**Hand-over note: hand coffee grinder with its own container**

I visited a chain of coffee shops. Many of their customers buy whole beans but have no electric mill. The chain wants a hand-cranked grinder that catches the grounds in its own container. It should be handsome enough to stay on the breakfast table, at a middle price. Volume is 50,000 a year.

What they need:
- Batches of up to 50 g, twice a day for five years. One filling takes at least 25 g of beans, and the container holds the whole batch.
- Largest grains adjustable from about 0.5 mm (moka pot) to 1 mm (French press), in steps of 0.1 mm or finer. Setting needs no tools, and must not drift while grinding.
- One hand steadies it and the other grinds. The part that is gripped is at most 90 mm across.
- When a hard bean jams, people push the handle with up to 30 N. Nothing may yield or come loose.
- The container opens and shuts without tools, with at most 20 N. The top stays attached while the grounds are tipped out, so there is nothing loose to put down.
- When the shut container is tipped, no grounds leak where it opens. The grounds are kept from light.
- It stands on a shelf: at most 160 mm long, 100 mm wide and 225 mm high, with the handle parked lengthwise. At most 700 g.
- Damp kitchen, coffee oil, wiping with a wet cloth. Everything that touches coffee must meet EU 1935/2004.

The maker produces small kitchen metalware. They have no welding, and assembly is by hand at small bench presses.

**Design reasoning**

**What the hand and the beans ask for**

1. *Volumes.* Grounds weigh roughly 0.35 g/ml, so 50 g needs about 143 ml of jar. Beans are similar, so 25 g needs about 71 ml of hopper.
2. *Loads.* I expect up to 2 Nm of grinding torque. With 30 N available, the crank needs a radius of about 65 mm: 30 × 0.065 = 1.95 Nm. A 50 mm crank would need 40 N. A 90 mm one would make the grinder 164 mm long. I also allow 150 N of bean push down the shaft, an estimate.
3. *Tipping.* The knob's middle is 104 mm above the jar's rim, so 30 N there tries to tip the top off with 3.1 Nm. This load decides how the jar closes.

**A mill that stands on the lid**

4. *Layout.* The mill sits on the jar's lid and drops grounds straight in. A box with a drawer would also fit the shelf, but a sliding drawer leaves a gap that leaks when tipped.
5. *Jar.* Glazed stoneware, 80 mm across, keeps out light and doesn't take up oil; clear glass fails on light. Below the shoulder alone it holds π × 3.55² × 5.4 = 214 ml, less a few in the rounded corners. Fired pieces scatter by 1 to 2%, so nothing may fit them closely.
6. *Closure.* A screwed lid would be tightened by every turn of the crank, with up to 2 Nm, until it jams. A loose lid resists tipping only by its weight, about 0.13 Nm. I choose a hinged lid with an over-centre latch.

**Clamping ceramic without cracking it**

7. *Lid wire.* One 2.2 mm stainless spring wire lies in a groove round the lid. Its two ends form the hinge hooks and its middle the catch, with no weld. Unlatched, the catch stands 3.7 mm higher and the hooks 5 mm. This long travel absorbs the pottery's scatter. I estimate a pull of 90 N at the catch and 130 N at the hinge. At worst they resist tipping with 90 × 88 − 130 × 14.5 = 6 Nm, against 3.1.
8. *Neck band.* Two identical halves of 1.21 mm hard stainless strip bear under the neck's bead along about 140° each, so the ceramic takes no point load. A tie plate joins them at the hinge; pinching its kink takes up the neck's scatter.
9. *Lever.* When shut, the loop pulls 4.4 mm inboard of the lever's rivet and holds the lever against the band pin.
10. *Gasket.* 3 mm silicone, squeezed to a nominal 2.3 mm. With friction of 0.5 it also resists 220 × 0.5 × 0.037 = 4 Nm of twist.

**Keeping the burrs apart and centred**

11. *Burrs.* Blades need speed that a hand can't give. A bought 38 mm conical set of alumina doesn't rust and needs no grinding shop.
12. *One long bearing.* A lower bearing would need a spider in the path of the grounds. Instead, a 31 mm brass bush guides the shaft with 0.08 mm of play. The cone's base can swing 0.04 + 0.08 × 26/31 = 0.11 mm. With a 12 mm bush that ends just under the bridge it would swing 0.34 mm, and the burrs would touch at moka settings.
13. *Seats.* The ring burr sits in a polypropylene holder with eight crush ribs and two keys. The cone sits on an acetal insert with six slim ribs, 0.15 mm in radius. Plastic takes up the ceramic's scatter. Ribs of 0.5 mm would stress the brittle cone, by estimate, to 120 MPa at the worst tolerances. It breaks at about 200, and lasting tension in ceramic wants a factor of three: 200 / 3 = 67 MPa. At the same crush the slim ribs touch at most √(0.15 / 0.5) = 0.55 as wide, so they press with at most 0.55 of the force, and 120 × 0.55 = 66 MPa.
14. *Bridge.* A 2.28 mm steel strip carries the bush over the throat, and beans pass on both sides. Two pegs of the holder centre it.
15. *Holding the lid.* The skirt bears on the lid from above and a retaining plate from below, through a silicone cushion. The holder's two wings key into slots in the lid with 0.8 mm of play on each side.

**A setting that cannot drift**

16. The shaft hangs on an M6 × 1 nut with eight notches, so a notch moves the cone 0.125 mm. The burr faces slope 25° from the axis, so the gap changes by 0.125 × sin 25° = 0.053 mm. The cone's teeth also deepen upward, by 0.8 mm in 7. Measured level at the ring's lower edge, the largest grain therefore grows by 0.125 × (tan 25° + 0.8/7) = 0.073 mm a notch. A washer on the shaft's flats puts its tab in a notch, and a knurled cap nut clamps washer and crank. Nut and shaft then turn together. A spring holds the cone down when the mill is empty.

**Making it, at 50,000 a year**

- Band halves, lever, bridge, crank, locking washer: progressive dies, one thickness each. The lever is hardened; the bridge's peg holes are drilled in a jig.
- Tie plate, retaining plate, notched disc: compound dies.
- Hopper and skirt: drawn from 0.61 mm DC01, holes pierced after the draw, black nickel.
- Lid wire and loop: CNC wire bender, one bend radius outside the ring.
- Shaft, adjusting nut, knob pin, band pin: cold headed; the shaft's thread is rolled and its flats milled.
- Bush and cap nut: turned. The bush is C260 brass, without the lead of free-cutting brass, because beans touch it.
- Holder and insert: moulded, with cored bosses or even walls.
- Knob: turned beech. Spring: coiled. Gasket and cushion: cut from one silicone sheet.
- Bought: jar and lid from a pottery, burr set, four 2.9 × 13 tapping screws, tubular rivet, two nylon washers.

**Order of assembly**

1. Rivet the band pin through both band halves, and the lever to their lugs.
2. Spring the band over the jar's bead, slip on the tie plate and pinch it.
3. Stake bush to bridge and nut to disc. Rivet the pin, with its knob, to the crank.
4. Press insert and cone on the shaft; add spring and washer.
5. Spring the wire into the lid's groove; fit the gasket.
6. Screw skirt, hopper and bridge to the holder.
7. From below, add ring burr, lid, cushion and retaining plate.
8. Grease the bush and pass the shaft up. Add washer, nut, locking washer, crank and cap nut.
9. Spring the hooks into the band's ears and the loop into the lever.

**Check against the brief**

| Target | Verdict |
|---|---|
| 25 g a filling | Met: about 88 ml, or 31 g |
| Jar takes 50 g | Met: over 200 ml for 143 |
| Grains 0.5 to 1 mm | To be tested. From 0.2 mm at contact, 20 notches reach 20 × 0.073 + 0.2 = 1.7 mm; 0.5 mm falls near the fourth notch, where the burrs may still brush |
| Steps, no tools, no drift | Met: 0.073 mm of grain size a notch; nut locked to shaft |
| Grip 90 mm | Met: 80 mm, with the hand round the side away from the lever |
| 30 N at the handle | To be tested; narrow. I estimate 330 MPa in the crank's keyhole, against a yield of 355 |
| Opening and shutting, 20 N | Opening to be tested; estimate 11 N. Shutting isn't shown: the lever's peak force before dead centre has to be worked out |
| Top stays attached | Met: hinged |
| No leak where it opens | To be tested. The gasket's squeeze may fall to 12–15% at the latch |
| Kept from light | Met by the jar; the burr gap may pass a trace |
| 160 × 100 × 225 mm | Met: 139 × 80 × 201 |
| 700 g | Met: 610 g |
| Five years' use, damp, EU 1935/2004 | To be tested |
| Middle price | Not costed |

**Trade-offs I accept, and hazards and doubts I don't**

- The open lid rests on its knob. With the crank swung aside nothing props it, and the jar topples unless held; broken stoneware cuts. Before release a stop at the hinge, with a wider foot if need be, must let even the empty jar stand with its lid open, though the mouth will open less far, and the second hand must keep the lid from dropping shut while the grounds are tipped out. That need is missed, and a stop and a foot alone don't meet it. Even with the foot's edge 38 mm out, close to the jar's side, the hinge is 13.5 mm outside it. The empty jar with its clamp, 264 g at 41 mm inside the edge, balances the 347 g of lid and mill up to 264 × 41 / 347 = 31 mm outside. A stop that holds the lid halfway between the two leaves the whole weight 5 mm inside the edge and about 94 mm up, so a tilt of 3° topples it. The jar's weight, its width and the hinge's place have to be worked out together, and tried. The model has no hinge stop and no wider foot.
- With one bearing, the burrs may brush at the three or four finest notches, which reaches the fine end of the moka range. That stays open: the swing and the cone's run-out have to be summed against the gap at 0.5 mm, and the bush's 0.08 mm of play cut until the burrs clear.
- The flats are cut through the thread, which costs contact area. By my estimate the keyhole yields at 2 × 355 / 330 = 2.15 Nm, so a jam barely over 2 Nm bruises it. That margin is too thin: the crank needs thicker strip or a stronger steel.
- The lid wire works near 1,000 MPa. Whether it lasts and keeps its pull over 2 × 365 × 5 = 3,650 openings isn't shown; fatigue and set have to be worked out from the wire's guaranteed strength.
- The insert's slim ribs may cost some centring. At the worst tolerances they keep the brittle cone only just below its 67 MPa, by estimate, and if it cracked, splinters would fall into the coffee. I don't accept that on a margin of 1 MPa: before release the ribs' crush or its tolerances must shrink, and the stress be worked out again.
- The holder has 5.2 mm lumps at its wings and pads, out of sight.
- The gasket seals only the rim: air still passes the burrs. A few beans can stay on the bridge's feet.

design.py (build123d, millimetres) builds the pieces and their assembly, and ends with product, the parts list, where each made piece names the folder of its shop programs. Its other words: bodies: what moves as one, the first standing still; joins: how the copies of a body hold; joints: a tree, each at 0 in the pose drawn; after: joints that move first; holds_by: the pair that keeps a setting, or hand, or load; stops: copies that meet at the end of a range; springs: their two ends; order: each copy with the way it comes from, and how far; show: about six seconds of the product at work; set: formed after fitting; comes_out: pulls right out; slack: loose by nature, but captive; bends: pressed aside as the other moves; yearly: how many are made in a year; spec: the ratings, loads, sizes and flows of such a product; turn: leaves its place by turning. Part 1 of 2:

FILE: design.py
"""Hand coffee grinder: a conical burr mill on the clamp lid of a ceramic jar."""
from math import asin, atan, atan2, copysign, cos, degrees, hypot, radians, sin, sqrt, tan

from build123d import *


# Jar, lid and gasket
JAR_R, JAR_H = 40, 81.7
NECK_R, BEAD_R = 36.75, 39.5
FOOT_R, FOOT_H = 34.5, 3
JAR_WALL, MOUTH_R = 4.5, 34
LID_Z, LID_H = 84, 15.5
GROOVE_H, GROOVE_R, GROOVE_FLARE = 6, 1.4, 35
LID_HOLE_R, LID_WEB, SPIGOT_R, SPIGOT_H = 23, 6, 31.5, 6
LID_PLAY = 0.8  # round the holder's wings and the plate, for firing scatter and glaze
GASKET_R, GASKET_T = 38.75, 3  # 30 Shore A; latched, the jar's rim squeezes it to 2.3
CUSHION_W, CUSHION_SEAT = 3, 2.3  # of the gasket's sheet, squeezed to its seat's depth; it takes up the lid's scatter

# Neck band, tie plate, band pin and lever rivet
BAND_Z, BAND_W, BAND_T = 69, 5.6, 1.21
HINGE_X, PIVOT_X = -51.5, 56.5
EAR_PAST, LUG_PAST = 1.25, 0.75  # from each hole to the centre of the round end
EAR_Y, LUGS_W = 11.3, 10.7
BAND_BEND, BAND_FLAT = 4.9, 1.3  # hard strip needs wide bends, and a flat between them
TIE_X, TIE_H, TIE_T = -40.5, 8.6, 0.91
TIE_W, TIE_PLAY = 29, 0.1
KINK, KINK_R = 76, 1.4  # the tie plate's kink is pinched until the band is tight: 60 to 90 degrees take up 1 to 3.2
NICK_W, NICK_DEPTH = 1.5, 0.5  # in both edges of each ear, for the tie plate
RIVET_D, RIVET_WALL, RIVET_HEAD, RIVET_HOLE = 2.5, 0.4, 4, 2.6  # DIN 7340
RIVET_GRIP, STOP_H = 13.2, 1.5  # the band pin's heads reach past the lever's cheeks

# Lid wire and loop
WIRE_D, WIRE_BEND, RING_R = 2.2, 3.3, 37
HINGE_HOLE, LOOP_HOLE = 2.4, 3.2
DIP_X, LEG_LEAN, LEG_DROP = 41, 8, 1  # both ends slope down from DIP_X, as the latch pulls them
CATCH_X, CATCH_DROP, CATCH_TIP, CATCH_RISE = 52, 2.3, 6.5, 45
CATCH_LIFT, HOOK_LIFT = 3.7, 5
LEG_SPLAY = 12  # unhooked, the legs lean out so many degrees further
LEG_SPREAD = 8  # unhooked, each leg turns so many degrees away from the other, and so springs its hook into the ear
LEG_Y, HOOK_L, CATCH_Y = 7.5, 6.5, 4.5
RING_FROM, RING_TO = 13, 163  # the wire hugs the groove up to both ends, or it would peel out
LOOP_W, LOOP_GAP = 19.5, 4

# Lever: x runs down its back from the rivet, and the cheeks rise to +z
LEVER_T, LEVER_BEND, LEVER_LEAN, LEVER_BACK = 0.91, 1.4, 26, 7
EYE_X, EYE_H = 11.5, 5.7
CHEEK_TOP, CHEEK_KNEE, CHEEK_END = -5, 10.5, 24.5
CHEEK_H, CHEEK_LOW = 13.6, 2.6  # a folded cheek ends in a step, not a blend
CHEEK_NOSE, CHEEK_R = 7, 24
TAIL_AT, TAIL_L, TAIL_BEND, TAIL_R = 25.8, 19.5, 16, 3
LEVER_W, TAIL_W = 13, 15

# Skirt and hopper
SHELL_T = 0.61
SKIRT_R, SKIRT_H, SKIRT_EDGE, STEP_R = 34.5, 8, 3.3, 25
BOWL_R, BOWL_H, RIM_R = 33.5, 30.5, 2.5
BOWL_HEEL, BOWL_SIDE, BOWL_TURN = 7.2, 30, 55  # two radii, and the slope at which they meet
THROAT_R, FUNNEL_R, FUNNEL_H = 15.8, 20, 4  # beside the bridge the floor is open over the holder's funnel
SCREW_R, SCREW_HOLE = 18.5, 3.2

# Bridge and bush
BRIDGE_L, BRIDGE_W, BRIDGE_H = 45, 18, 20
BRIDGE_T, BRIDGE_SPAN, BRIDGE_BEND = 2.28, 19, 1.2
PEG_X, PEG_Y, PEG_D, PEG_HOLE, PEG_H = 17.6, 5.4, 2.5, 2.55, 3  # two pegs of the holder centre the bridge
BUSH_D, BUSH_H, BUSH_SEAT, BUSH_HOLE = 10.5, 8, 8.8, 8.85
BUSH_BORE, BUSH_TAIL, BUSH_DROP = 6.03, 7.8, 23  # reamed to pass the M6 thread; its tail reaches down toward the cone
RELIEF_D, RELIEF_TOP, RELIEF_END = 6.4, 1, -7  # inside the stake, which can't pinch the shaft there; filled with food-grade grease
FLARE_D, FLARE_H = 10, 0.8

# Burrs: a 38 mm conical set of sintered alumina. The fine teeth run out at the exit, whose gap alone sizes the grounds.
BURR_R, BURR_H, BURR_EXIT, BURR_SLOPE, BURR_SINK = 19, 16, 14.5, 25, 4
FINE_H, TOOTH_H, TOOTH_TWIST = 7, (0.1, 0.9), 12
RING_BITE, RING_MOUTH, KEYWAY_W, KEYWAY_R = 13.3, 15.5, 5.2, 17.5
RING_TEETH, RING_BREAKERS, CONE_TEETH = 36, 12, 30
CONE_TOP, CONE_BORE, CONE_DROP = 8.5, 6.4, 1  # set one turn of the nut below contact
FLUTES, FLUTE_R, FLUTE_FROM, FLUTE_ROOT, FLUTE_TWIST = 5, 5.5, 3, 4.9, 60

# Cone insert, burr holder and retaining plate
INSERT_AF, INSERT_HEX_H, INSERT_D, INSERT_H = 12.6, 6.5, 9, 12
INSERT_NECK, INSERT_RIBS, INSERT_RIB_R, INSERT_LEAD = 8.6, 6, 0.15, 1  # only the slim crush ribs touch the cone's bore, which a full sleeve would burst
TIGHT = 0.1  # on the diameter, where plastic grips the shaft or a burr
HOLDER_R, SLEEVE_H, THROAT_WALL, POCKET_R, DRAFT = 22, 22, 1.5, 19.2, 0.8
RIBS, RIB_R, RIB_CRUSH = 8, 1, 0.2  # they centre the ring burr and take up its scatter
WING_R, BOSS_R, KEY_R, PILOT_D = 27, 3.2, 21, 2.3
PLATE_R, PLATE_HOLE_R, PLATE_T = 27.5, 16.5, 1.9
SCREW_D, SCREW_L, SCREW_HEAD, SCREW_HEAD_H = 2.9, 13, 5.5, 2.4

# Shaft, spring and grind setting: a notch moves the cone 0.125, and the burr gap runs from 0 to 1.06
THREAD_D, PITCH, THREAD_L = 6, 1, 21  # M6
SHAFT_D, SHAFT_L, SEAT_D = 5.95, 80.5, 6.2  # the journal fills the bush at every setting
HEX_AF, HEX_H, FLATS_AF, FLATS_L = 10, 5, 3.6, 9.3
SPRING_D, SPRING_WIRE, SPRING_COILS, SPRING_FREE = 8.4, 0.7, 3, 13
WASHER_D, WASHER_HOLE, WASHER_T = 12, 6.4, 1
DISC_R, DISC_T = 11.5, 1.9
NOTCHES, NOTCH_W, NOTCH_R = 8, 4.4, 9.3
HUB_D, HUB_H, HUB_NECK, COLLAR_D, COLLAR_H = 9.5, 8.1, 8.8, 11, 1
HUB_AF, HUB_LIP_H = 7.6, 0.4  # the disc sits on a hexagon, under a staked lip
NUT_THREAD, NUT_RELIEF = 6, 6.3  # both ends of the thread are relieved
LOCK_R, LOCK_T = 9, 1.21
TAB_AT, TAB_L, TAB_BEND, TAB_R = 9.1, 10, 86, 0.7
TAB_W, KEYHOLE_PLAY = 4, 0.1

# Crank, cap nut and knob
CRANK_T, CRANK_W, CRANK_RUNS, CRANK_PAST = 2.66, 15, (15, 31, 16), 1.5
CRANK_RISE, KNOB_LEAN, CRANK_BEND = 24, 9, 8
CAP_R, CAP_H, CAP_WAIST, CAP_COLLAR = 6.5, 11.5, 5.9, 2
KNURL_Z, KNURL_H, KNURL_DEPTH, KNURLS = 5.5, 4.5, 0.2, 40
CAP_TAP, CAP_DRILL = 7.7, 9.2
KNOB_H, KNOB_FOOT, KNOB_WAIST, KNOB_TOP = 30, 6, 5.4, 8.7
KNOB_BORE, KNOB_SINK_D, KNOB_SINK, KNOB_PLAY = 6, 7.7, 2.5, 0.2
PIN_D, PIN_HEAD, PIN_HEAD_H = 5.5, 7.2, 1.6
TENON_D, TENON_HOLE, TENON_ROOT = 4, 4.1, 0.2
UPSET_D, UPSET_H = 4.8, 1.3

# Heights in the product
SKIRT_Z = LID_Z + LID_H
HOPPER_Z = SKIRT_Z + SKIRT_H
BRIDGE_Z = HOPPER_Z + SHELL_T
BUSH_Z = BRIDGE_Z + BRIDGE_H
NUT_Z = BUSH_Z + BUSH_H + WASHER_T + HUB_H
BURR_Z = LID_Z - BURR_SINK
SHAFT_Z = BURR_Z - CONE_DROP
LOCK_Z = SHAFT_Z + SHAFT_L - FLATS_L
CRANK_Z = LOCK_Z + LOCK_T
SPRING_Z = SHAFT_Z + BURR_H
SPRING_L = BUSH_Z - BUSH_DROP - WASHER_T - SPRING_Z
HOLDER_H = HOPPER_Z - SHELL_T - BURR_Z
PIN_L = KNOB_H - KNOB_SINK + 2 * KNOB_PLAY
HEAD_SCREWS, KEYS, PEGS = [(SCREW_R, 0), (-SCREW_R, 0)], [(0, KEY_R), (0, -KEY_R)], [(PEG_X, PEG_Y), (-PEG_X, -PEG_Y)]
UP, DOWN = (Align.CENTER, Align.CENTER, Align.MIN), (Align.CENTER, Align.CENTER, Align.MAX)


def polar(r, angle):
    return Vector(r * cos(radians(angle)), r * sin(radians(angle)))


def rounded(corners, close=True):
    """A line through (x, y) or (x, y, radius) corners."""
    radii = [c[2] if len(c) > 2 else 0 for c in corners]
    with BuildLine(mode=Mode.PRIVATE) as line:
        FilletPolyline([c[:2] for c in corners], radius=radii if close else radii[1:-1], close=close)
    return line.wire()


def centre_line(start, moves):
    """The middle of a bent sheet: ("FEED", length) and ("BEND", angle, radius), from start along its x."""
    at, ahead, edges = start.origin, start.x_dir, []
    for word, size, *radius in moves:
        if word == "FEED":
            edges.append(Edge.make_line(at, at + ahead * size))
        else:
            hub = at + ahead.rotate(Axis.Z, copysign(90, size)) * radius[0]
            edges.append(Edge.make_three_point_arc(*(hub + (at - hub).rotate(Axis.Z, size * f) for f in (0, 0.5, 1))))
            ahead = ahead.rotate(Axis.Z, size)
        at = edges[-1] @ 1
    return Wire(edges)


def wire_path(half, radii):
    """A wire through the corners of one half, and back through their mirror images."""
    with BuildLine(mode=Mode.PRIVATE) as path:
        FilletPolyline(*half, *((x, -y, z) for x, y, z in half[::-1]), radius=radii + radii[::-1])
    return path.wire()


def wall(line, t):
    """The section of a sheet of thickness t about a line in the XY plane."""
    with BuildSketch(mode=Mode.PRIVATE) as section:
        trace(line, line_width=t)
    return section.sketch


# Band half, from the lug's end round the neck to the ear's end
BAND_R, BAND_KNEE, LUG_Y = NECK_R + BAND_T / 2, BAND_BEND + BAND_T / 2, (LUGS_W - BAND_T) / 2


def run_out(y):
    """Where the band turns out into a leg at y: the angle at which its ring ends, and the x at which the leg starts."""
    reach = BAND_R + BAND_KNEE
    angle = asin((y + BAND_KNEE) / hypot(reach, BAND_FLAT)) + atan(BAND_FLAT / reach)
    return degrees(angle), reach * cos(angle) + BAND_FLAT * sin(angle)


(LUG_A, LUG_X), (EAR_A, EAR_X) = run_out(LUG_Y), run_out(EAR_Y)
BAND = [("FEED", PIVOT_X + LUG_PAST - LUG_X), ("BEND", LUG_A - 90, BAND_KNEE), ("FEED", BAND_FLAT),
        ("BEND", 180 - LUG_A - EAR_A, BAND_R), ("FEED", BAND_FLAT), ("BEND", EAR_A - 90, BAND_KNEE),
        ("FEED", EAR_PAST - HINGE_X - EAR_X)]

# Loop, from the top of the lever's eyes to the hollow of the catch (x, z)
RING_Z = LID_Z + GROOVE_H
CATCH_DIP = degrees(atan2(CATCH_DROP, CATCH_X - DIP_X))
LEG_X = HINGE_X + (RING_Z - BAND_Z - LEG_DROP) * tan(radians(LEG_LEAN))
EYE = Vector(PIVOT_X, BAND_Z) + polar(EYE_X, -90 - LEVER_LEAN) + polar(LEVER_BACK - EYE_H, -LEVER_LEAN)
HOLLOW = Vector(CATCH_X, RING_Z - CATCH_DROP) + polar(WIRE_BEND / cos(radians(CATCH_RISE + CATCH_DIP) / 2), 90 + (CATCH_RISE - CATCH_DIP) / 2)
LOOP_AT = EYE + (HOLLOW - EYE).normalized() * (LOOP_HOLE - WIRE_D) / 2
LOOP_L = (HOLLOW - LOOP_AT).length - WIRE_BEND + WIRE_D
LOOP_LEAN = degrees(atan2(HOLLOW.X - EYE.X, HOLLOW.Y - EYE.Y))

# Lever. Shut, the long arc of its cheeks rests on the band pin's heads.
CHEEK = [(CHEEK_TOP, 0), (CHEEK_TOP, CHEEK_H, CHEEK_NOSE), (CHEEK_KNEE, CHEEK_H, CHEEK_R), (CHEEK_END, CHEEK_LOW), (CHEEK_END, 0)]
BACK_W, LEVER_KNEE = LEVER_W - 2 * (LEVER_T + LEVER_BEND), LEVER_BEND + LEVER_T / 2
SPOON = [(0, BACK_W / 2), (1.5, BACK_W / 2, 1.5), (5, TAIL_W / 2, 8), (TAIL_L, TAIL_W / 2, TAIL_W / 2 - 0.5)]
TAIL = [("FEED", TAIL_AT - CHEEK_END), ("BEND", -TAIL_BEND, TAIL_R + LEVER_T / 2)]
CHEEK_HUB = Vector(CHEEK_KNEE - CHEEK_R * tan(atan2(CHEEK_H - CHEEK_LOW, CHEEK_END - CHEEK_KNEE) / 2), CHEEK_H - CHEEK_R - LEVER_BACK)
HUB_ALONG = CHEEK_HUB.dot(polar(1, 90 - LEVER_LEAN))
STOP_X = PIVOT_X - HUB_ALONG - sqrt(HUB_ALONG**2 - CHEEK_HUB.length**2 + (CHEEK_R + RIVET_HEAD / 2) ** 2)

# Bridge from foot to foot, crank from the shaft to the knob, and the locking tab
BRIDGE_KNEE = BRIDGE_BEND + BRIDGE_T / 2
HALF_BRIDGE = [("FEED", (BRIDGE_L - BRIDGE_SPAN) / 2 - BRIDGE_T - BRIDGE_BEND), ("BEND", 90, BRIDGE_KNEE),
               ("FEED", BRIDGE_H - BRIDGE_T - 2 * BRIDGE_KNEE), ("BEND", -90, BRIDGE_KNEE)]
BRIDGE = [*HALF_BRIDGE, ("FEED", BRIDGE_SPAN - 2 * BRIDGE_BEND), *HALF_BRIDGE[::-1]]
CRANK = [("FEED", CRANK_RUNS[0]), ("BEND", CRANK_RISE, CRANK_BEND + CRANK_T / 2), ("FEED", CRANK_RUNS[1]),
         ("BEND", KNOB_LEAN - CRANK_RISE, CRANK_BEND + CRANK_T / 2), ("FEED", CRANK_RUNS[2] + CRANK_PAST)]
CRANK_LINE = centre_line(Plane((0, CRANK_T / 2)), CRANK)
KNOB_AT = CRANK_LINE @ 1 + polar(-CRANK_PAST, KNOB_LEAN) + polar(CRANK_T / 2, 90 + KNOB_LEAN)
KNOB_SEAT = Pos(KNOB_AT.X, 0, KNOB_AT.Y) * Rot(0, -KNOB_LEAN, 0)
TAB = [("FEED", TAB_AT), ("BEND", -TAB_BEND, TAB_R + LOCK_T / 2), ("FEED", TAB_L)]

# The middle of the drawn sheets, from the axis outward
FLOOR_R = BOWL_R - SHELL_T / 2 - BOWL_SIDE + (BOWL_SIDE - BOWL_HEEL) * sin(radians(BOWL_TURN))
BOWL_UPRIGHT = BOWL_H - SHELL_T - RIM_R - BOWL_HEEL - (BOWL_SIDE - BOWL_HEEL) * cos(radians(BOWL_TURN))
HOPPER_LINE = centre_line(Plane((0, SHELL_T / 2)), [("FEED", FLOOR_R), ("BEND", BOWL_TURN, BOWL_HEEL), ("BEND", 90 - BOWL_TURN, BOWL_SIDE),
                                                    ("FEED", BOWL_UPRIGHT), ("BEND", -180, RIM_R)])
SKIRT_LINE = rounded([(0, SKIRT_H - SHELL_T / 2), (STEP_R, SKIRT_H - SHELL_T / 2, 2), (STEP_R + 1.3, SKIRT_EDGE + 0.4, 2),
                      (SKIRT_R - SHELL_T / 2, SKIRT_EDGE, 1.6), (SKIRT_R - SHELL_T / 2, 0)], close=False)

# Outlines of the round pieces (radius, height, corner radius)
HEAD = [(0, 0), (0.59 * HEX_AF, 0), (0.59 * HEX_AF, HEX_H - 0.7), (0.47 * HEX_AF, HEX_H)]
HUB = [(HUB_D / 2, -HUB_H), (HUB_D / 2, -2 * COLLAR_H), (COLLAR_D / 2, -2 * COLLAR_H), (COLLAR_D / 2, -COLLAR_H), (HUB_NECK / 2, -COLLAR_H), (HUB_NECK / 2, 0)]
RELIEF = [(BUSH_BORE / 2, RELIEF_TOP), (RELIEF_D / 2, RELIEF_TOP - 1), (RELIEF_D / 2, RELIEF_END + 1), (BUSH_BORE / 2, RELIEF_END)]
KNOB = [(KNOB_FOOT, 0, 1), (KNOB_WAIST, 7, 25), (KNOB_TOP, KNOB_H, 4)]
CAP = [(CAP_R - 0.4, 0), (CAP_R, 0.4), (CAP_R, CAP_COLLAR), (CAP_WAIST, CAP_COLLAR + 0.6), (CAP_WAIST, KNURL_Z - 0.6),
       (CAP_R, KNURL_Z), (CAP_R, KNURL_Z + KNURL_H), (CAP_R - 1.5, CAP_H)]


def make_jar():
    """Slip cast and glazed by a pottery, like the lid; neck and groove are gauged to 0.3."""
    low, high = BAND_Z - BAND_W / 2, BAND_Z + BAND_W / 2
    with BuildPart() as jar:
        with BuildSketch(Plane.XZ):
            make_face(rounded([
                (0, 1.5), (FOOT_R - 5.5, 1.5, 2), (FOOT_R - 4, 0, 1), (FOOT_R - 0.3, 0, 1), (FOOT_R, FOOT_H, 0.8),  # foot ring
                (JAR_R, 6.5, 7), (JAR_R, low - 4.5, 9), (NECK_R, low - 0.3, 0.8),  # body and shoulder
                (NECK_R, high + 0.3, 0.5), (BEAD_R, high + 1.5, 3), (BEAD_R, JAR_H, 3), (MOUTH_R, JAR_H, 2.4),  # neck, bead and rim
                (MOUTH_R, high + 3, 4), (NECK_R - JAR_WALL, high, 4), (NECK_R - JAR_WALL, low - 2, 4),  # inside
                (JAR_R - JAR_WALL, low - 6, 6), (JAR_R - JAR_WALL, 1.5 + JAR_WALL, 7), (0, 1.5 + JAR_WALL)]))
        revolve()
    return jar.part


def make_lid():
    hub = Vector(RING_R, GROOVE_H) + polar(GROOVE_R - WIRE_D / 2, 60)
    root, ledge, roof = hub.X - GROOVE_R, hub.Y - GROOVE_R, hub.Y + 0.6 * GROOVE_R
    seat, room = CUSHION_SEAT - BURR_SINK, PLATE_R + LID_PLAY
    with BuildPart() as lid:
        with BuildSketch(Plane.XZ):
            make_face(rounded([
                (BEAD_R, 0, 2.2), (BEAD_R, ledge, 2.2), (root, ledge, GROOVE_R), (root, roof, GROOVE_R),  # the wire lies in an open valley
                (BEAD_R, roof + (BEAD_R - root) * tan(radians(GROOVE_FLARE)), 3), (BEAD_R, LID_H, 4.2),  # upper bead
                (SPIGOT_R, LID_H, 1), (SPIGOT_R, seat + LID_WEB, 2), (LID_HOLE_R, seat + LID_WEB), (LID_HOLE_R, seat),  # dish under the skirt
                (room, seat), (room, -SPIGOT_H, 1), (SPIGOT_R + 0.8, -SPIGOT_H, 1.5),  # spigot
                (SPIGOT_R + 0.8, -GASKET_T, 0.5), (SPIGOT_R, -GASKET_T), (SPIGOT_R, 0)]))  # its bead keeps the gasket
        revolve()
        with BuildSketch(Plane.XY.offset(seat)) as hole:  # two slots for the holder's wings
            Circle(LID_HOLE_R)
            RectangleRounded(2 * (BOSS_R + LID_PLAY), 2 * (WING_R + LID_PLAY + 0.3), 1.5)
            fillet([v for v in hole.vertices() if 1 < abs(v.Y) < LID_HOLE_R], 1)
        extrude(amount=LID_WEB, mode=Mode.SUBTRACT)
    return lid.part


def make_ring(outer, inner, height):
    with BuildPart() as ring:
        Cylinder(outer, height, align=UP)
        Hole(inner)
    return ring.part


def make_gasket():
    return make_ring(GASKET_R, SPIGOT_R, GASKET_T)


def make_cushion():
    return make_ring(PLATE_R, PLATE_R - CUSHION_W, GASKET_T)


def make_band_half():
    with BuildPart() as band:
        extrude(wall(centre_line(Plane((PIVOT_X + LUG_PAST, LUG_Y), (-1, 0, 0)), BAND), BAND_T), BAND_W / 2, both=True)
        with Locations((PIVOT_X + LUG_PAST, LUG_Y), (HINGE_X - EAR_PAST, EAR_Y)):
            Cylinder(BAND_W / 2, BAND_T, rotation=(90, 0, 0))
        with Locations(Plane.XZ):
            with Locations((PIVOT_X, 0), (STOP_X, 0)):
                Hole(RIVET_HOLE / 2)
            with Locations((HINGE_X, 0)):
                Hole(HINGE_HOLE / 2)
            with Locations((TIE_X - TIE_T / 2, 0)), GridLocations(0, BAND_W, 1, 2):
                Box(NICK_W, 2 * NICK_DEPTH, JAR_R, mode=Mode.SUBTRACT)
    return band.part

def make_tie_plate(pinched=True):
    """Flat, it slides over the ears; pinching its kink draws the narrow ends of its slots into their nicks."""
    span = 4 * KINK_R * sin(radians(KINK))
    take_up = 4 * KINK_R * radians(KINK) - span
    slack = 0 if pinched else take_up
    kink = [("BEND", share * KINK, KINK_R) for share in (1, -2, 1)] if pinched else [("FEED", span + take_up)]
    leg = ("FEED", (TIE_W - span) / 2)
    with BuildPart() as plate:
        with BuildSketch(Plane.YZ):
            add(wall(centre_line(Plane((-(TIE_W + slack) / 2, TIE_T / 2)), [leg, *kink, leg]), TIE_T))
        extrude(amount=TIE_H / 2, both=True)
        with BuildSketch():
            RectangleRounded(TIE_H, TIE_W + slack, 1.5)
            with GridLocations(BAND_W + TIE_H, 0, 2, 1):  # waisted to the band's width, so that it kinks there
                RectangleRounded(TIE_H, span + slack + 3, 1, mode=Mode.SUBTRACT)
            with GridLocations(0, 2 * EAR_Y + slack, 1, 2):
                Rectangle(BAND_W + 2 * (TIE_PLAY - NICK_DEPTH), BAND_T, mode=Mode.SUBTRACT)
            with GridLocations(0, 2 * EAR_Y + slack - take_up, 1, 2):
                Rectangle(BAND_W + 2 * TIE_PLAY, BAND_T + 2 * TIE_PLAY, mode=Mode.SUBTRACT)
        extrude(amount=TIE_H, mode=Mode.INTERSECT)
    return plate.part


def make_band_pin(end_d=RIVET_HEAD, end_h=STOP_H, dimple=0.4):
    """A spacer between the lugs, riveted over both."""
    with BuildPart() as pin:
        Cylinder(RIVET_HEAD / 2, LUGS_W - 2 * BAND_T)
        Cylinder(RIVET_D / 2, LUGS_W)
        with Locations((0, 0, LUGS_W / 2)):
            Cylinder(end_d / 2, end_h, align=UP)
        if dimple:
            with Locations((0, 0, LUGS_W / 2 + end_h)):
                Cone(dimple, 2 * dimple, dimple, align=DOWN, mode=Mode.SUBTRACT)
        mirror(about=Plane.XY)
    return pin.part


def make_rivet():
    """A tubular rivet, rolled over."""
    with BuildPart() as rivet:
        Cylinder(RIVET_D / 2, RIVET_GRIP)
        with Locations((0, 0, (RIVET_GRIP + RIVET_WALL) / 2), (0, 0, -(RIVET_GRIP + RIVET_WALL) / 2)):
            Cylinder(RIVET_HEAD / 2, RIVET_WALL)
        Hole(RIVET_D / 2 - RIVET_WALL)
        ends = rivet.edges().group_by(Axis.Z)
        fillet(ends[0] + ends[-1], 0.3 * RIVET_WALL)
    return rivet.part


def lid_wire_path():
    """Hook, hinge leg, half ring and catch, about the middle of the ring, as they sit when latched."""
    def tangent_x(angle, y):
        return (RING_R - y * sin(radians(angle))) / cos(radians(angle))

    hook_z = BAND_Z - RING_Z
    ring = polar(RING_R / cos(radians(RING_TO - RING_FROM) / 2), (RING_TO + RING_FROM) / 2)
    tip = Vector(CATCH_X, -CATCH_DROP) + polar(CATCH_TIP, CATCH_RISE)
    return wire_path([(HINGE_X, LEG_Y + HOOK_L, hook_z), (HINGE_X, LEG_Y, hook_z), (LEG_X, LEG_Y, -LEG_DROP), (-DIP_X, LEG_Y, 0),
                      (tangent_x(RING_TO, LEG_Y), LEG_Y, 0), ring, (tangent_x(RING_FROM, CATCH_Y), CATCH_Y, 0), (DIP_X, CATCH_Y, 0),
                      (CATCH_X, CATCH_Y, -CATCH_DROP), (tip.X, CATCH_Y, tip.Y)], [WIRE_BEND] * 4 + [RING_R] + [WIRE_BEND] * 4)


def loop_path():
    """The loop, about its pins, which are sprung into the lever's cheeks."""
    return wire_path([(0, LOOP_GAP / 2, 0), (0, LOOP_W / 2, 0), (0, LOOP_W / 2, LOOP_L)], [WIRE_BEND] * 2)


def make_wire(path):
    with BuildPart() as wire:
        with BuildSketch(path ^ 0):
            Circle(WIRE_D / 2)
        sweep(path=path)
    return wire.part


def make_lid_wire():
    return make_wire(lid_wire_path())


def make_loop():
    return make_wire(loop_path())


def make_lever():
    side, neck = (LEVER_W - LEVER_T) / 2, centre_line(Plane((CHEEK_END, LEVER_T / 2)), TAIL)
    channel = rounded([(-side, CHEEK_H + 1), (-side, LEVER_T / 2, LEVER_KNEE), (side, LEVER_T / 2, LEVER_KNEE), (side, CHEEK_H + 1)], close=False)
    with BuildPart() as lever:
        with BuildSketch(Plane.YZ):
            add(wall(channel, LEVER_T))
        extrude(amount=CHEEK_END, both=True)
        with BuildSketch(Plane.XZ):
            make_face(rounded(CHEEK))
            with Locations((0, LEVER_BACK)):
                Circle(RIVET_HOLE / 2, mode=Mode.SUBTRACT)
            with Locations((EYE_X, EYE_H)):
                Circle(LOOP_HOLE / 2, mode=Mode.SUBTRACT)
        extrude(amount=LEVER_W, both=True, mode=Mode.INTERSECT)
        with BuildSketch(Plane.XZ):
            add(wall(neck, LEVER_T))
        extrude(amount=BACK_W / 2, both=True)
        with BuildSketch(Pos((neck @ 1).X, 0, (neck @ 1).Y) * Rot(0, TAIL_BEND, 0)):  # flat spoon for the thumb
            make_face(rounded([*SPOON, *((x, -y, *r) for x, y, *r in SPOON[::-1])]))
        extrude(amount=LEVER_T / 2, both=True)
    return lever.part


def throat():
    """The opening for the beans, with a tongue under each foot of the bridge."""
    with BuildSketch(mode=Mode.PRIVATE) as opening:
        Circle(FUNNEL_R)
        Rectangle(BRIDGE_L, BRIDGE_W, mode=Mode.SUBTRACT)
        Circle(THROAT_R)
        fillet([v for v in opening.vertices() if abs(v.Y) > 1], 0.6)
    return opening.sketch


def make_shell(line):
    """A drawn shell, pierced for the beans, the two head screws and the pegs."""
    with BuildPart() as shell:
        with BuildSketch(Plane.XZ):
            add(wall(line, SHELL_T))
        revolve()
        extrude(throat(), SKIRT_H, mode=Mode.SUBTRACT)
        with Locations(HEAD_SCREWS + PEGS):
            Hole(SCREW_HOLE / 2)
    return shell.part


def make_skirt():
    return make_shell(SKIRT_LINE)


def make_hopper():
    return make_shell(HOPPER_LINE)


def make_bridge():
    with BuildPart() as bridge:
        with BuildSketch(Plane.XZ):
            add(wall(centre_line(Plane((-BRIDGE_L / 2, BRIDGE_T / 2)), BRIDGE), BRIDGE_T))
        extrude(amount=BRIDGE_W / 2, both=True)
        Cylinder(BRIDGE_L / 2, BRIDGE_H, align=UP, mode=Mode.INTERSECT)
        Hole(BUSH_HOLE / 2)
        with Locations(HEAD_SCREWS):
            Hole(SCREW_HOLE / 2)
        with Locations(PEGS):
            Hole(PEG_HOLE / 2)
    return bridge.part


def make_bush(end_d=FLARE_D, end_h=FLARE_H):
    with BuildPart() as bush:
        Cylinder(BUSH_D / 2, BUSH_H, align=UP)
        chamfer(bush.edges().sort_by(Axis.Z)[-1], 0.3)
        Cylinder(BUSH_SEAT / 2, BRIDGE_T, align=DOWN)
        with Locations((0, 0, -BRIDGE_T)):  # staked under the bridge by a hollow punch
            Cylinder(end_d / 2, end_h, align=DOWN)
        Cylinder(BUSH_TAIL / 2, BUSH_DROP, align=DOWN)
        Hole(BUSH_BORE / 2)
        with BuildSketch(Plane.XZ):
            Polygon(*RELIEF, align=None)
        revolve(mode=Mode.SUBTRACT)
    return bush.part


def make_burr_holder():
    slope, shoulder, neck_h = tan(radians(DRAFT)), Plane.XY.offset(BURR_H), HOLDER_H - BURR_H
    with BuildPart() as holder:
        with BuildSketch(Plane.XY.offset(SLEEVE_H)) as sleeve:  # two wings key into the lid
            Circle(HOLDER_R)
            RectangleRounded(2 * BOSS_R, 2 * WING_R, 1)
            fillet([v for v in sleeve.vertices() if 1 < abs(v.Y) < HOLDER_R], 0.6)
        extrude(amount=-SLEEVE_H, taper=DRAFT)
        add(make_ring(PLATE_R, KEY_R + BOSS_R, CUSHION_SEAT), mode=Mode.SUBTRACT)
        with Locations((0, 0, SLEEVE_H)):
            Cone(HOLDER_R, HOLDER_R - (HOLDER_H - SLEEVE_H) * slope, HOLDER_H - SLEEVE_H, align=UP)
        with Locations(shoulder):
            Cone(POCKET_R + BURR_H * slope, POCKET_R, BURR_H, align=DOWN, mode=Mode.SUBTRACT)
            with PolarLocations(BURR_R - RIB_CRUSH + RIB_R, RIBS, 180 / RIBS):
                Cone(RIB_R - 0.14, RIB_R, BURR_H - 2, align=DOWN)
        with BuildSketch(shoulder):  # two keys hold the ring burr against turning
            with GridLocations(0, 2 * (KEYWAY_R + 0.05) + BOSS_R, 1, 2):
                RectangleRounded(KEYWAY_W - 0.1, BOSS_R, 0.4)
        extrude(amount=-BURR_H, taper=DRAFT)
        with BuildSketch(shoulder) as hollow:  # behind the throat's wall
            Circle(BURR_R - 0.3)
            Circle(THROAT_R + THROAT_WALL, mode=Mode.SUBTRACT)
            with PolarLocations(BURR_R, 4):
                Circle(BOSS_R, mode=Mode.SUBTRACT)
            fillet(hollow.vertices(), 0.4)
        extrude(amount=SLEEVE_H - BURR_H, taper=DRAFT, mode=Mode.SUBTRACT)
        with Locations((0, 0, HOLDER_H)):
            Cone(THROAT_R - neck_h * slope, THROAT_R, neck_h, align=DOWN, mode=Mode.SUBTRACT)
            with BuildPart(mode=Mode.PRIVATE) as funnel:  # it leaves a pad under each foot of the bridge
                Cone(THROAT_R - 0.3, FUNNEL_R, FUNNEL_H, align=DOWN)
                with BuildSketch(Plane.YZ):
                    Trapezoid(BRIDGE_W + 2 * FUNNEL_H * tan(radians(20)), FUNNEL_H, 70, align=(Align.CENTER, Align.MAX))
                extrude(amount=FUNNEL_R, both=True, mode=Mode.SUBTRACT)
            add(funnel.part, mode=Mode.SUBTRACT)
            with Locations(HEAD_SCREWS):  # cored holes, wider where the screws go in
                Cone(PILOT_D / 2 - 0.07, PILOT_D / 2 + 0.05, neck_h, align=DOWN, mode=Mode.SUBTRACT)
            with Locations(PEGS):
                Cylinder(PEG_D / 2, PEG_H, align=UP)
        chamfer(holder.edges().group_by(Axis.Z)[-1], 0.4)
        with Locations(KEYS):
            Cone(PILOT_D / 2 + 0.05, PILOT_D / 2 - 0.15, SLEEVE_H - 1.5, align=UP, mode=Mode.SUBTRACT)
    return holder.part


def saw_ring(count, tip, root, z, turn, lean):
    """A level section through a ring of saw teeth; lean is the share of a pitch from a tip to the next root."""
    points = [polar(r, turn + (k + f) * 360 / count) for k in range(count) for r, f in ((tip, 0), (root, lean))]
    return Pos(0, 0, z) * Face(Wire.make_polygon(points))


FINE_R = BURR_EXIT - FINE_H * tan(radians(BURR_SLOPE))


def make_ring_burr():
    with BuildPart() as ring:
        Cylinder(BURR_R, BURR_H, align=UP)
        chamfer(ring.edges().sort_by(Axis.Z)[-1], 0.4)
        loft([saw_ring(RING_TEETH, BURR_EXIT, BURR_EXIT + TOOTH_H[0], 0, 0, 0.25),
              saw_ring(RING_TEETH, FINE_R, FINE_R + TOOTH_H[1], FINE_H, TOOTH_TWIST / 2, 0.25)], ruled=True, mode=Mode.SUBTRACT)
        loft([saw_ring(RING_BREAKERS, FINE_R + 0.3, FINE_R + 1.3, FINE_H, 0, 0.25),
              saw_ring(RING_BREAKERS, RING_BITE, RING_MOUTH, BURR_H, 0, 0.25)], ruled=True, mode=Mode.SUBTRACT)
        with GridLocations(0, 2 * KEYWAY_R + KEYWAY_W, 1, 2):
            Box(KEYWAY_W, KEYWAY_W, BURR_H, align=UP, mode=Mode.SUBTRACT)
    return ring.part


def hex_boss(across, hex_h, d):
    """A hexagon under a round seat, as high as the cone insert."""
    with BuildPart(mode=Mode.PRIVATE) as boss:
        with BuildSketch() as hexagon:
            RegularPolygon(across / 2, 6, major_radius=False)
            fillet(hexagon.vertices(), 0.5)
        extrude(amount=hex_h)
        Cylinder(d / 2, INSERT_H, align=UP)
    return boss.part


def make_cone_burr():
    rise = BURR_H - FLUTE_FROM
    run_out = BURR_EXIT - FLUTE_FROM * tan(radians(BURR_SLOPE))
    with BuildPart() as cone:
        loft([saw_ring(CONE_TEETH, BURR_EXIT, BURR_EXIT - TOOTH_H[0], 0, 0, 0.75),
              saw_ring(CONE_TEETH, FINE_R, FINE_R - TOOTH_H[1], FINE_H, -TOOTH_TWIST, 0.75),
              saw_ring(CONE_TEETH, CONE_TOP, CONE_TOP - TOOTH_H[0], BURR_H, -2 * TOOTH_TWIST, 0.75)], ruled=True)
        with BuildPart(mode=Mode.PRIVATE) as flute:  # winds down into the fine teeth as the crank turns clockwise
            for f in (0, 0.2, 0.4, 0.6, 0.8, 1.05):
                root = run_out + 0.1 - f**0.6 * (run_out - FLUTE_ROOT)
                with BuildSketch(Pos(0, 0, FLUTE_FROM + f * rise) * Pos(polar(root + FLUTE_R, -f * FLUTE_TWIST))):
                    Circle(FLUTE_R)
            loft()
        with PolarLocations(0, FLUTES):
            add(flute.part, mode=Mode.SUBTRACT)
        add(hex_boss(INSERT_AF + 0.1, INSERT_HEX_H, INSERT_D - TIGHT), mode=Mode.SUBTRACT)
        Hole(CONE_BORE / 2)
    return cone.part


def make_cone_insert():
    """It centres the cone on the shaft's seat, and keeps the steel hexagon off the ceramic."""
    with BuildPart() as insert:
        add(hex_boss(INSERT_AF, INSERT_HEX_H, INSERT_NECK))
        chamfer(insert.edges().sort_by(Axis.Z)[-1], 0.3)
        with Locations((0, 0, INSERT_H - INSERT_LEAD)), PolarLocations(INSERT_D / 2 - INSERT_RIB_R, INSERT_RIBS):
            Cylinder(INSERT_RIB_R, INSERT_H - INSERT_LEAD - HEX_H, align=DOWN)
            Cone(INSERT_RIB_R, 0.07, INSERT_LEAD - 0.4, align=UP)
        add(hex_boss(HEX_AF + 0.05, HEX_H, SEAT_D - TIGHT), mode=Mode.SUBTRACT)
    return insert.part


def make_retaining_plate():
    with BuildPart() as plate:
        add(make_ring(PLATE_R, PLATE_HOLE_R, PLATE_T))
        with Locations(KEYS):
            Hole(SCREW_HOLE / 2)
    return plate.part


def make_screw():
    with BuildPart() as screw:
        with BuildSketch(Plane.XZ):
            make_face(rounded([(0, -SCREW_L), (0.3, -SCREW_L), (SCREW_D / 2, 2.3 - SCREW_L), (SCREW_D / 2, 0),
                               (SCREW_HEAD / 2, 0), (SCREW_HEAD / 2, SCREW_HEAD_H, 1), (0, SCREW_HEAD_H)]))
        revolve()
        with Locations((0, 0, SCREW_HEAD_H)), PolarLocations(0, 2, angular_range=180):
            Box(2.8, 0.6, 1.4, align=DOWN, mode=Mode.SUBTRACT)
    return screw.part


def make_shaft():
    with BuildPart() as shaft:
        with BuildSketch(Plane.XZ):  # hexagon head
            Polygon(*HEAD, (0, HEX_H), align=None)
        revolve()
        Cylinder(SEAT_D / 2, INSERT_H, align=UP)
        add(hex_boss(HEX_AF, HEX_H, SEAT_D), mode=Mode.INTERSECT)
        Cylinder(SHAFT_D / 2, SHAFT_L - THREAD_L, align=UP)
        with Locations((0, 0, SHAFT_L)):
            Cylinder(THREAD_D / 2, THREAD_L, align=DOWN)
            chamfer(shaft.edges().sort_by(Axis.Z)[-1], 0.5)
            with GridLocations(0, FLATS_AF + 2, 1, 2):  # flats for the crank and the locking washer
                Box(THREAD_D, 2, FLATS_L, align=DOWN, mode=Mode.SUBTRACT)
    return shaft.part


def make_spring():
    return make_ring(SPRING_D / 2, SPRING_D / 2 - SPRING_WIRE, SPRING_L)


def make_washer():
    return make_ring(WASHER_D / 2, WASHER_HOLE / 2, WASHER_T)


def make_notched_disc():
    with BuildPart() as disc:
        with BuildSketch() as outline:
            Circle(DISC_R)
            with PolarLocations(NOTCH_R + NOTCH_W, NOTCHES):
                Rectangle(2 * NOTCH_W, NOTCH_W, mode=Mode.SUBTRACT)
            fillet([v for v in outline.vertices() if abs(v.Y) > 0.1], 0.4)
            RegularPolygon(HUB_AF / 2 + 0.05, 6, major_radius=False, mode=Mode.SUBTRACT)
        extrude(amount=DISC_T)
    return disc.part


def make_adjusting_nut(lip_d=HUB_NECK, lip_h=HUB_LIP_H):
    with BuildPart() as nut:
        with BuildSketch(Plane.XZ):
            Polygon((0, -HUB_H), *HUB, (0, 0), align=None)
        revolve()
        with BuildSketch():
            RegularPolygon(HUB_AF / 2, 6, major_radius=False)
        extrude(amount=DISC_T)
        with Locations((0, 0, DISC_T)):
            Cylinder(lip_d / 2, lip_h, align=UP)
            Cylinder(NUT_RELIEF / 2, lip_h, align=UP, mode=Mode.SUBTRACT)
        Hole(THREAD_D / 2)
        with Locations((0, 0, DISC_T - NUT_THREAD)):
            Cylinder(NUT_RELIEF / 2, HUB_H, align=DOWN, mode=Mode.SUBTRACT)
    return nut.part


def keyhole():
    """The hole that fits the shaft's flats."""
    with BuildSketch(mode=Mode.PRIVATE) as hole:
        Circle((THREAD_D + KEYHOLE_PLAY) / 2)
        Rectangle(2 * THREAD_D, FLATS_AF + KEYHOLE_PLAY, mode=Mode.INTERSECT)
    return hole.sketch


def make_locking_washer():
    with BuildPart() as washer:
        Cylinder(LOCK_R, LOCK_T, align=UP)
        with BuildSketch(Plane.XZ):
            add(wall(centre_line(Plane((0, LOCK_T / 2)), TAB), LOCK_T))
        extrude(amount=TAB_W / 2, both=True)
        extrude(keyhole(), LOCK_T, mode=Mode.SUBTRACT)
    return washer.part


def make_crank():
    with BuildPart() as crank:
        with BuildSketch(Plane.XZ):
            add(wall(CRANK_LINE, CRANK_T))
        extrude(amount=CRANK_W / 2, both=True)
        Cylinder(CRANK_W / 2, CRANK_T, align=UP)
        extrude(keyhole(), CRANK_T, mode=Mode.SUBTRACT)
        with Locations(KNOB_SEAT * Pos(CRANK_PAST, 0)):
            Cylinder(CRANK_W / 2, CRANK_T, align=DOWN)
        with Locations(KNOB_SEAT):
            Hole(TENON_HOLE / 2)
    return crank.part


def make_cap_nut():
    core = (THREAD_D - PITCH) / 2
    with BuildPart() as cap:
        with BuildSketch(Plane.XZ):
            Polygon(*CAP, (0, CAP_H), (0, CAP_DRILL + core * tan(radians(20))), (core, CAP_DRILL), (core, CAP_TAP),
                    (THREAD_D / 2, CAP_TAP), (THREAD_D / 2, 0), align=None)
        revolve()
        with BuildSketch(Plane.XY.offset(KNURL_Z - KNURL_DEPTH)):  # straight knurl
            with PolarLocations(CAP_R, KNURLS):
                Polygon((-KNURL_DEPTH, 0), (0.1, -0.4), (0.1, 0.4), align=None)
        extrude(amount=KNURL_H + 2 * KNURL_DEPTH, mode=Mode.SUBTRACT)
    return cap.part

def make_knob():
    with BuildPart() as knob:
        with BuildSketch(Plane.XZ):
            make_face(rounded([(0, 0), *KNOB, (0, KNOB_H)]))
        revolve()
        with Locations((0, 0, KNOB_H)):
            CounterBoreHole(KNOB_BORE / 2, KNOB_SINK_D / 2, KNOB_SINK)
    return knob.part


def make_knob_pin(end_d=UPSET_D, end_h=UPSET_H):
    with BuildPart() as pin:
        with Locations((0, 0, PIN_L)):
            Cylinder(PIN_HEAD / 2, PIN_HEAD_H, align=UP)
        fillet(pin.edges().sort_by(Axis.Z)[-1], 0.6)
        Cylinder(PIN_D / 2, PIN_L, align=UP)
        Cylinder(TENON_D / 2, CRANK_T, align=DOWN)
        fillet(pin.edges().filter_by_position(Axis.Z, 0, 0).sort_by(SortBy.RADIUS)[0], TENON_ROOT)
        with Locations((0, 0, -CRANK_T)):  # riveted under the crank
            Cylinder(end_d / 2, end_h, align=DOWN)
    return pin.part


CRANK_PLACE = Pos(0, 0, CRANK_Z) * Rot(0, 0, 180)
KNOB_PLACE = CRANK_PLACE * KNOB_SEAT
ACROSS, UPRIGHT = [0, -1, 0], [0, 0, 1]

if __name__ == "__main__":
    band, screw, washer = make_band_half(), make_screw(), make_washer()
    assembly = Compound(children=[
        Pos(0, 0, 0) * make_jar(),  # Jar-1
        *[Pos(0, 0, BAND_Z) * Rot(turn, 0, 0) * band for turn in (0, 180)],  # Band half
        Pos(TIE_X, 0, BAND_Z) * Rot(0, -90, 0) * make_tie_plate(),  # Tie plate-1
        Pos(STOP_X, 0, BAND_Z) * Rot(90, 0, 0) * make_band_pin(),  # Band pin-1
        Pos(PIVOT_X, 0, BAND_Z) * Rot(90, 0, 0) * make_rivet(),  # Lever rivet-1
        Pos(PIVOT_X, 0, BAND_Z) * Rot(0, 90 + LEVER_LEAN, 0) * Rot(180, 0, 0) * Pos(0, 0, -LEVER_BACK) * make_lever(),  # Lever-1
        Pos(LOOP_AT.X, 0, LOOP_AT.Y) * Rot(0, LOOP_LEAN, 0) * make_loop(),  # Loop-1
        Pos(0, 0, LID_Z) * make_lid(),  # Lid-1
        Pos(0, 0, LID_Z - GASKET_T) * make_gasket(),  # Gasket-1
        Pos(0, 0, RING_Z) * make_lid_wire(),  # Lid wire-1
        Pos(0, 0, SKIRT_Z) * make_skirt(),  # Skirt-1
        Pos(0, 0, HOPPER_Z) * make_hopper(),  # Hopper-1
        Pos(0, 0, BRIDGE_Z) * make_bridge(),  # Bridge-1
        Pos(0, 0, BUSH_Z) * make_bush(),  # Bush-1
        Pos(0, 0, BURR_Z) * make_burr_holder(),  # Burr holder-1
        Pos(0, 0, BURR_Z) * make_ring_burr(),  # Ring burr-1
        Pos(0, 0, BURR_Z) * make_cushion(),  # Cushion-1
        Pos(0, 0, BURR_Z - PLATE_T) * make_retaining_plate(),  # Retaining plate-1
        *[Pos(x, y, BRIDGE_Z + BRIDGE_T) * screw for x, y in HEAD_SCREWS],  # Screw
        *[Pos(x, y, BURR_Z - PLATE_T) * Rot(180, 0, 0) * screw for x, y in KEYS],  # Screw
        Pos(0, 0, SHAFT_Z) * make_shaft(),  # Shaft-1
        Pos(0, 0, SHAFT_Z) * make_cone_burr(),  # Cone burr-1
        Pos(0, 0, SHAFT_Z) * make_cone_insert(),  # Cone insert-1
        Pos(0, 0, SPRING_Z) * make_spring(),  # Spring-1
        *[Pos(0, 0, z) * washer for z in (SPRING_Z + SPRING_L, BUSH_Z + BUSH_H)],  # Thrust washer
        Pos(0, 0, NUT_Z) * make_adjusting_nut(),  # Adjusting nut-1
        Pos(0, 0, NUT_Z) * make_notched_disc(),  # Notched disc-1
        Pos(0, 0, LOCK_Z) * make_locking_washer(),  # Locking washer-1
        CRANK_PLACE * make_crank(),  # Crank-1
        Pos(0, 0, CRANK_Z + CRANK_T) * make_cap_nut(),  # Cap nut-1
        KNOB_PLACE * make_knob_pin(),  # Knob pin-1
        KNOB_PLACE * Pos(0, 0, KNOB_PLAY) * make_knob(),  # Knob-1
    ])


def made(folder, material, finish, **more):
    return {"folder": folder, "material": material, "finish": finish, **more}


def m6(male, low, high):
    return [{"male": male, "d": THREAD_D, "pitch": PITCH, "from": [0, 0, low], "to": [0, 0, high]}]


def put(names, way=None, travel=30):
    return {"put": names.split(", "), **({"from": list(way), "travel": travel} if way else {})}


def hooked(lever):
    """Lever and loop, turned so that the loop still points at the catch."""
    pivot = Vector(PIVOT_X, BAND_Z)
    way = LOOP_AT + polar(LOOP_L, 90 - LOOP_LEAN) - pivot - (LOOP_AT - pivot).rotate(Axis.Z, lever)
    return {"lever": lever, "loop": round(lever + degrees(atan2(way.X, way.Y)) - LOOP_LEAN, 1)}


STAINLESS, SPRINGY, BRIGHT, DARK = "stainless steel 304", "stainless spring steel 301", "stainless steel", "#3c3c3e nickel"
ABOVE, BELOW = (0, 0, 1), (0, 0, -1)
LEVER_OPEN, LOOP_OFF, LID_OPEN, CAP_OFF, LIFT_OFF = 141.5, 170, 153.4, 7 * 360, 24
UNLATCH = [{"move": move, "seconds": 0.25} for move in (*map(hooked, (0, 42, 84)), {"lever": LEVER_OPEN, "loop": 125}, {"loop": LOOP_OFF})]
KNOB_AXIS = Plane(KNOB_PLACE).z_dir
product = {
    "name": "Hand coffee grinder on a clamp-lid ceramic jar",
    "yearly": 50000,
    "pieces": {
        # Jar and lid are no stock parts: a pottery casts them to this drawing
        "Jar": {"bought": "glazed ceramic jar 80 x 82", "material": "ceramic", "finish": "white ceramic", "grams": 235},
        "Lid": {"bought": "glazed ceramic lid 79 with a 46 hole", "material": "ceramic", "finish": "white ceramic", "grams": 82},
        "Gasket": made("gasket", "silicone", "white silicone"),
        "Cushion": made("cushion", "silicone", "white silicone"),
        "Band half": made("band_half", SPRINGY, BRIGHT),
        "Tie plate": made("tie_plate", STAINLESS, BRIGHT, set=True),
        "Band pin": made("band_pin", STAINLESS, BRIGHT, set=True),
        "Lever rivet": {"bought": "tubular rivet 2.5 x 0.4 x 15, DIN 7340, stainless, grips 13.2", "material": STAINLESS, "finish": BRIGHT, "set": True},
        "Lever": made("lever", "stainless steel 420", BRIGHT),
        "Loop": made("loop", SPRINGY, BRIGHT, flexible=True),
        "Lid wire": made("lid_wire", SPRINGY, BRIGHT, flexible=True),
        "Skirt": made("skirt", "steel DC01", DARK),
        "Hopper": made("hopper", "steel DC01", DARK),
        "Bridge": made("bridge", "steel DC01", DARK),
        "Bush": made("bush", "brass C260", DARK, set=True),
        "Burr holder": made("burr_holder", "PP", "black plastic"),
        # Ring and cone are sold as a matched set, pressed and sintered by a burr maker
        "Ring burr": {"bought": "conical coffee burr set 38 mm, alumina: ring", "material": "ceramic", "finish": "ivory ceramic", "grams": 34},
        "Cone burr": {"bought": "conical coffee burr set 38 mm, alumina: cone", "material": "ceramic", "finish": "ivory ceramic", "grams": 15},
        "Cone insert": made("cone_insert", "acetal (POM)", "white plastic"),
        "Retaining plate": made("retaining_plate", STAINLESS, BRIGHT),
        "Screw": {"bought": "TAPPING 2.9x13", "material": STAINLESS, "finish": BRIGHT},
        "Shaft": made("shaft", STAINLESS, "blackened steel", threads=m6(True, SHAFT_L - THREAD_L, SHAFT_L)),  # cold worked to class A2-70
        "Spring": made("spring", STAINLESS, BRIGHT),
        "Thrust washer": {"bought": "plastic washer M6, 6.4 x 12 x 1, thin, nylon", "material": "pa66", "finish": "white nylon", "grams": 0.09},
        "Adjusting nut": made("adjusting_nut", "cold-heading steel C10C", DARK, set=True, threads=m6(False, DISC_T - NUT_THREAD, DISC_T)),
        "Notched disc": made("notched_disc", "steel DC01", DARK),
        "Locking washer": made("locking_washer", "steel DC01", DARK),
        "Crank": made("crank", "structural steel S355", DARK),
        "Cap nut": made("cap_nut", "free-cutting steel 11SMnPb30", DARK, threads=m6(False, 0, CAP_TAP)),
        "Knob pin": made("knob_pin", "cold-heading steel C10C", DARK, set=True),
        "Knob": made("knob", "beech", "#c8682a varnish"),
    },
    "bodies": {
        "jar": ["Jar-1"],
        "lever": ["Lever-1"],
        "loop": ["Loop-1"],
        "lid": ["Lid-1", "Gasket-1", "Lid wire-1", "Skirt-1", "Hopper-1", "Bridge-1", "Bush-1", "Burr holder-1", "Ring burr-1",
                "Cushion-1", "Retaining plate-1", "Screw-1", "Screw-2", "Screw-3", "Screw-4",
                "Thrust washer-1", "Thrust washer-2", "Spring-1"],  # the spring turns with the shaft and slips on its washer
        "nut": ["Adjusting nut-1", "Notched disc-1"],
        "spindle": ["Shaft-1", "Cone burr-1", "Cone insert-1"],
        "lock": ["Locking washer-1"],
        "arm": ["Crank-1", "Knob pin-1"],
        "cap": ["Cap nut-1"],
        "knob": ["Knob-1"],
    },
    "joins": [["Band pin-1", "Band half-1", "stake"], ["Band pin-1", "Band half-2", "stake"],
              ["Band half-1", "Jar-1", "snap"], ["Band half-2", "Jar-1", "snap"], ["Lid wire-1", "Lid-1", "snap"], ["Gasket-1", "Lid-1", "snap"],
              ["Ring burr-1", "Burr holder-1", "press"], ["Cone insert-1", "Shaft-1", "press"], ["Cone burr-1", "Cone insert-1", "press"],
              ["Bush-1", "Bridge-1", "stake"], ["Adjusting nut-1", "Notched disc-1", "stake"], ["Knob pin-1", "Crank-1", "stake"]],
    "joints": [
        {"name": "crank", "type": "hinge", "on": "lid", "moves": "nut", "at": [0, 0, BUSH_Z], "axis": [0, 0, -1]},
        {"name": "knob", "type": "hinge", "on": "arm", "moves": "knob", "at": list(KNOB_PLACE.position), "axis": list(KNOB_AXIS)},
        {"name": "cap", "type": "screw", "on": "spindle", "moves": "cap", "at": [0, 0, CRANK_Z], "axis": UPRIGHT, "pitch": PITCH, "range": [0, CAP_OFF], "comes_out": True},
        {"name": "lift", "type": "slide", "on": "spindle", "moves": "arm", "at": [0, 0, CRANK_Z], "axis": UPRIGHT, "range": [0, LIFT_OFF], "comes_out": True,
         "after": {"cap": CAP_OFF}, "holds_by": "hand"},
        {"name": "unlock", "type": "slide", "on": "spindle", "moves": "lock", "at": [0, 0, LOCK_Z], "axis": UPRIGHT, "range": [0, LIFT_OFF], "comes_out": True,
         "after": {"cap": CAP_OFF, "lift": LIFT_OFF}, "holds_by": "hand"},
        # The burrs meet at the fine end; the coarse end is the last useful setting, and has no stop
        {"name": "grind", "type": "screw", "on": "nut", "moves": "spindle", "at": [0, 0, NUT_Z], "axis": UPRIGHT, "pitch": PITCH, "range": [-540, 360],
         "after": {"cap": CAP_OFF, "lift": LIFT_OFF, "unlock": LIFT_OFF}, "holds_by": ["Locking washer-1", "Notched disc-1"]},
        {"name": "lever", "type": "hinge", "on": "jar", "moves": "lever", "at": [PIVOT_X, 0, BAND_Z], "axis": ACROSS, "range": [0, LEVER_OPEN], "after": {"loop": LOOP_OFF}, "holds_by": "hand"},
        # The loop is slack only when unlatched
        {"name": "loop", "type": "hinge", "on": "lever", "moves": "loop", "at": [LOOP_AT.X, 0, LOOP_AT.Y], "axis": [0, 1, 0], "slack": True},
        # The hand swings the lid over until the knob rests on the table, which is its stop
        {"name": "lid", "type": "hinge", "on": "jar", "moves": "lid", "at": [HINGE_X, 0, BAND_Z], "axis": ACROSS, "range": [0, LID_OPEN],
         "after": {"lever": LEVER_OPEN, "loop": LOOP_OFF, "crank": 180}, "holds_by": "hand"},
    ],
    "stops": [{"joint": "lever", "at": 0, "between": ["Lever-1", "Band pin-1"]}, {"joint": "lever", "at": LEVER_OPEN, "between": ["Lever-1", "Band half-1"]},
              {"joint": "grind", "at": 360, "between": ["Cone burr-1", "Ring burr-1"]}],
    "bends": [["Lid wire-1", "Loop-1"]],
    "springs": [{"copy": "Spring-1", "from": ["spindle", [0, 0, SPRING_Z]], "to": ["lid", [0, 0, SPRING_Z + SPRING_L]]}],
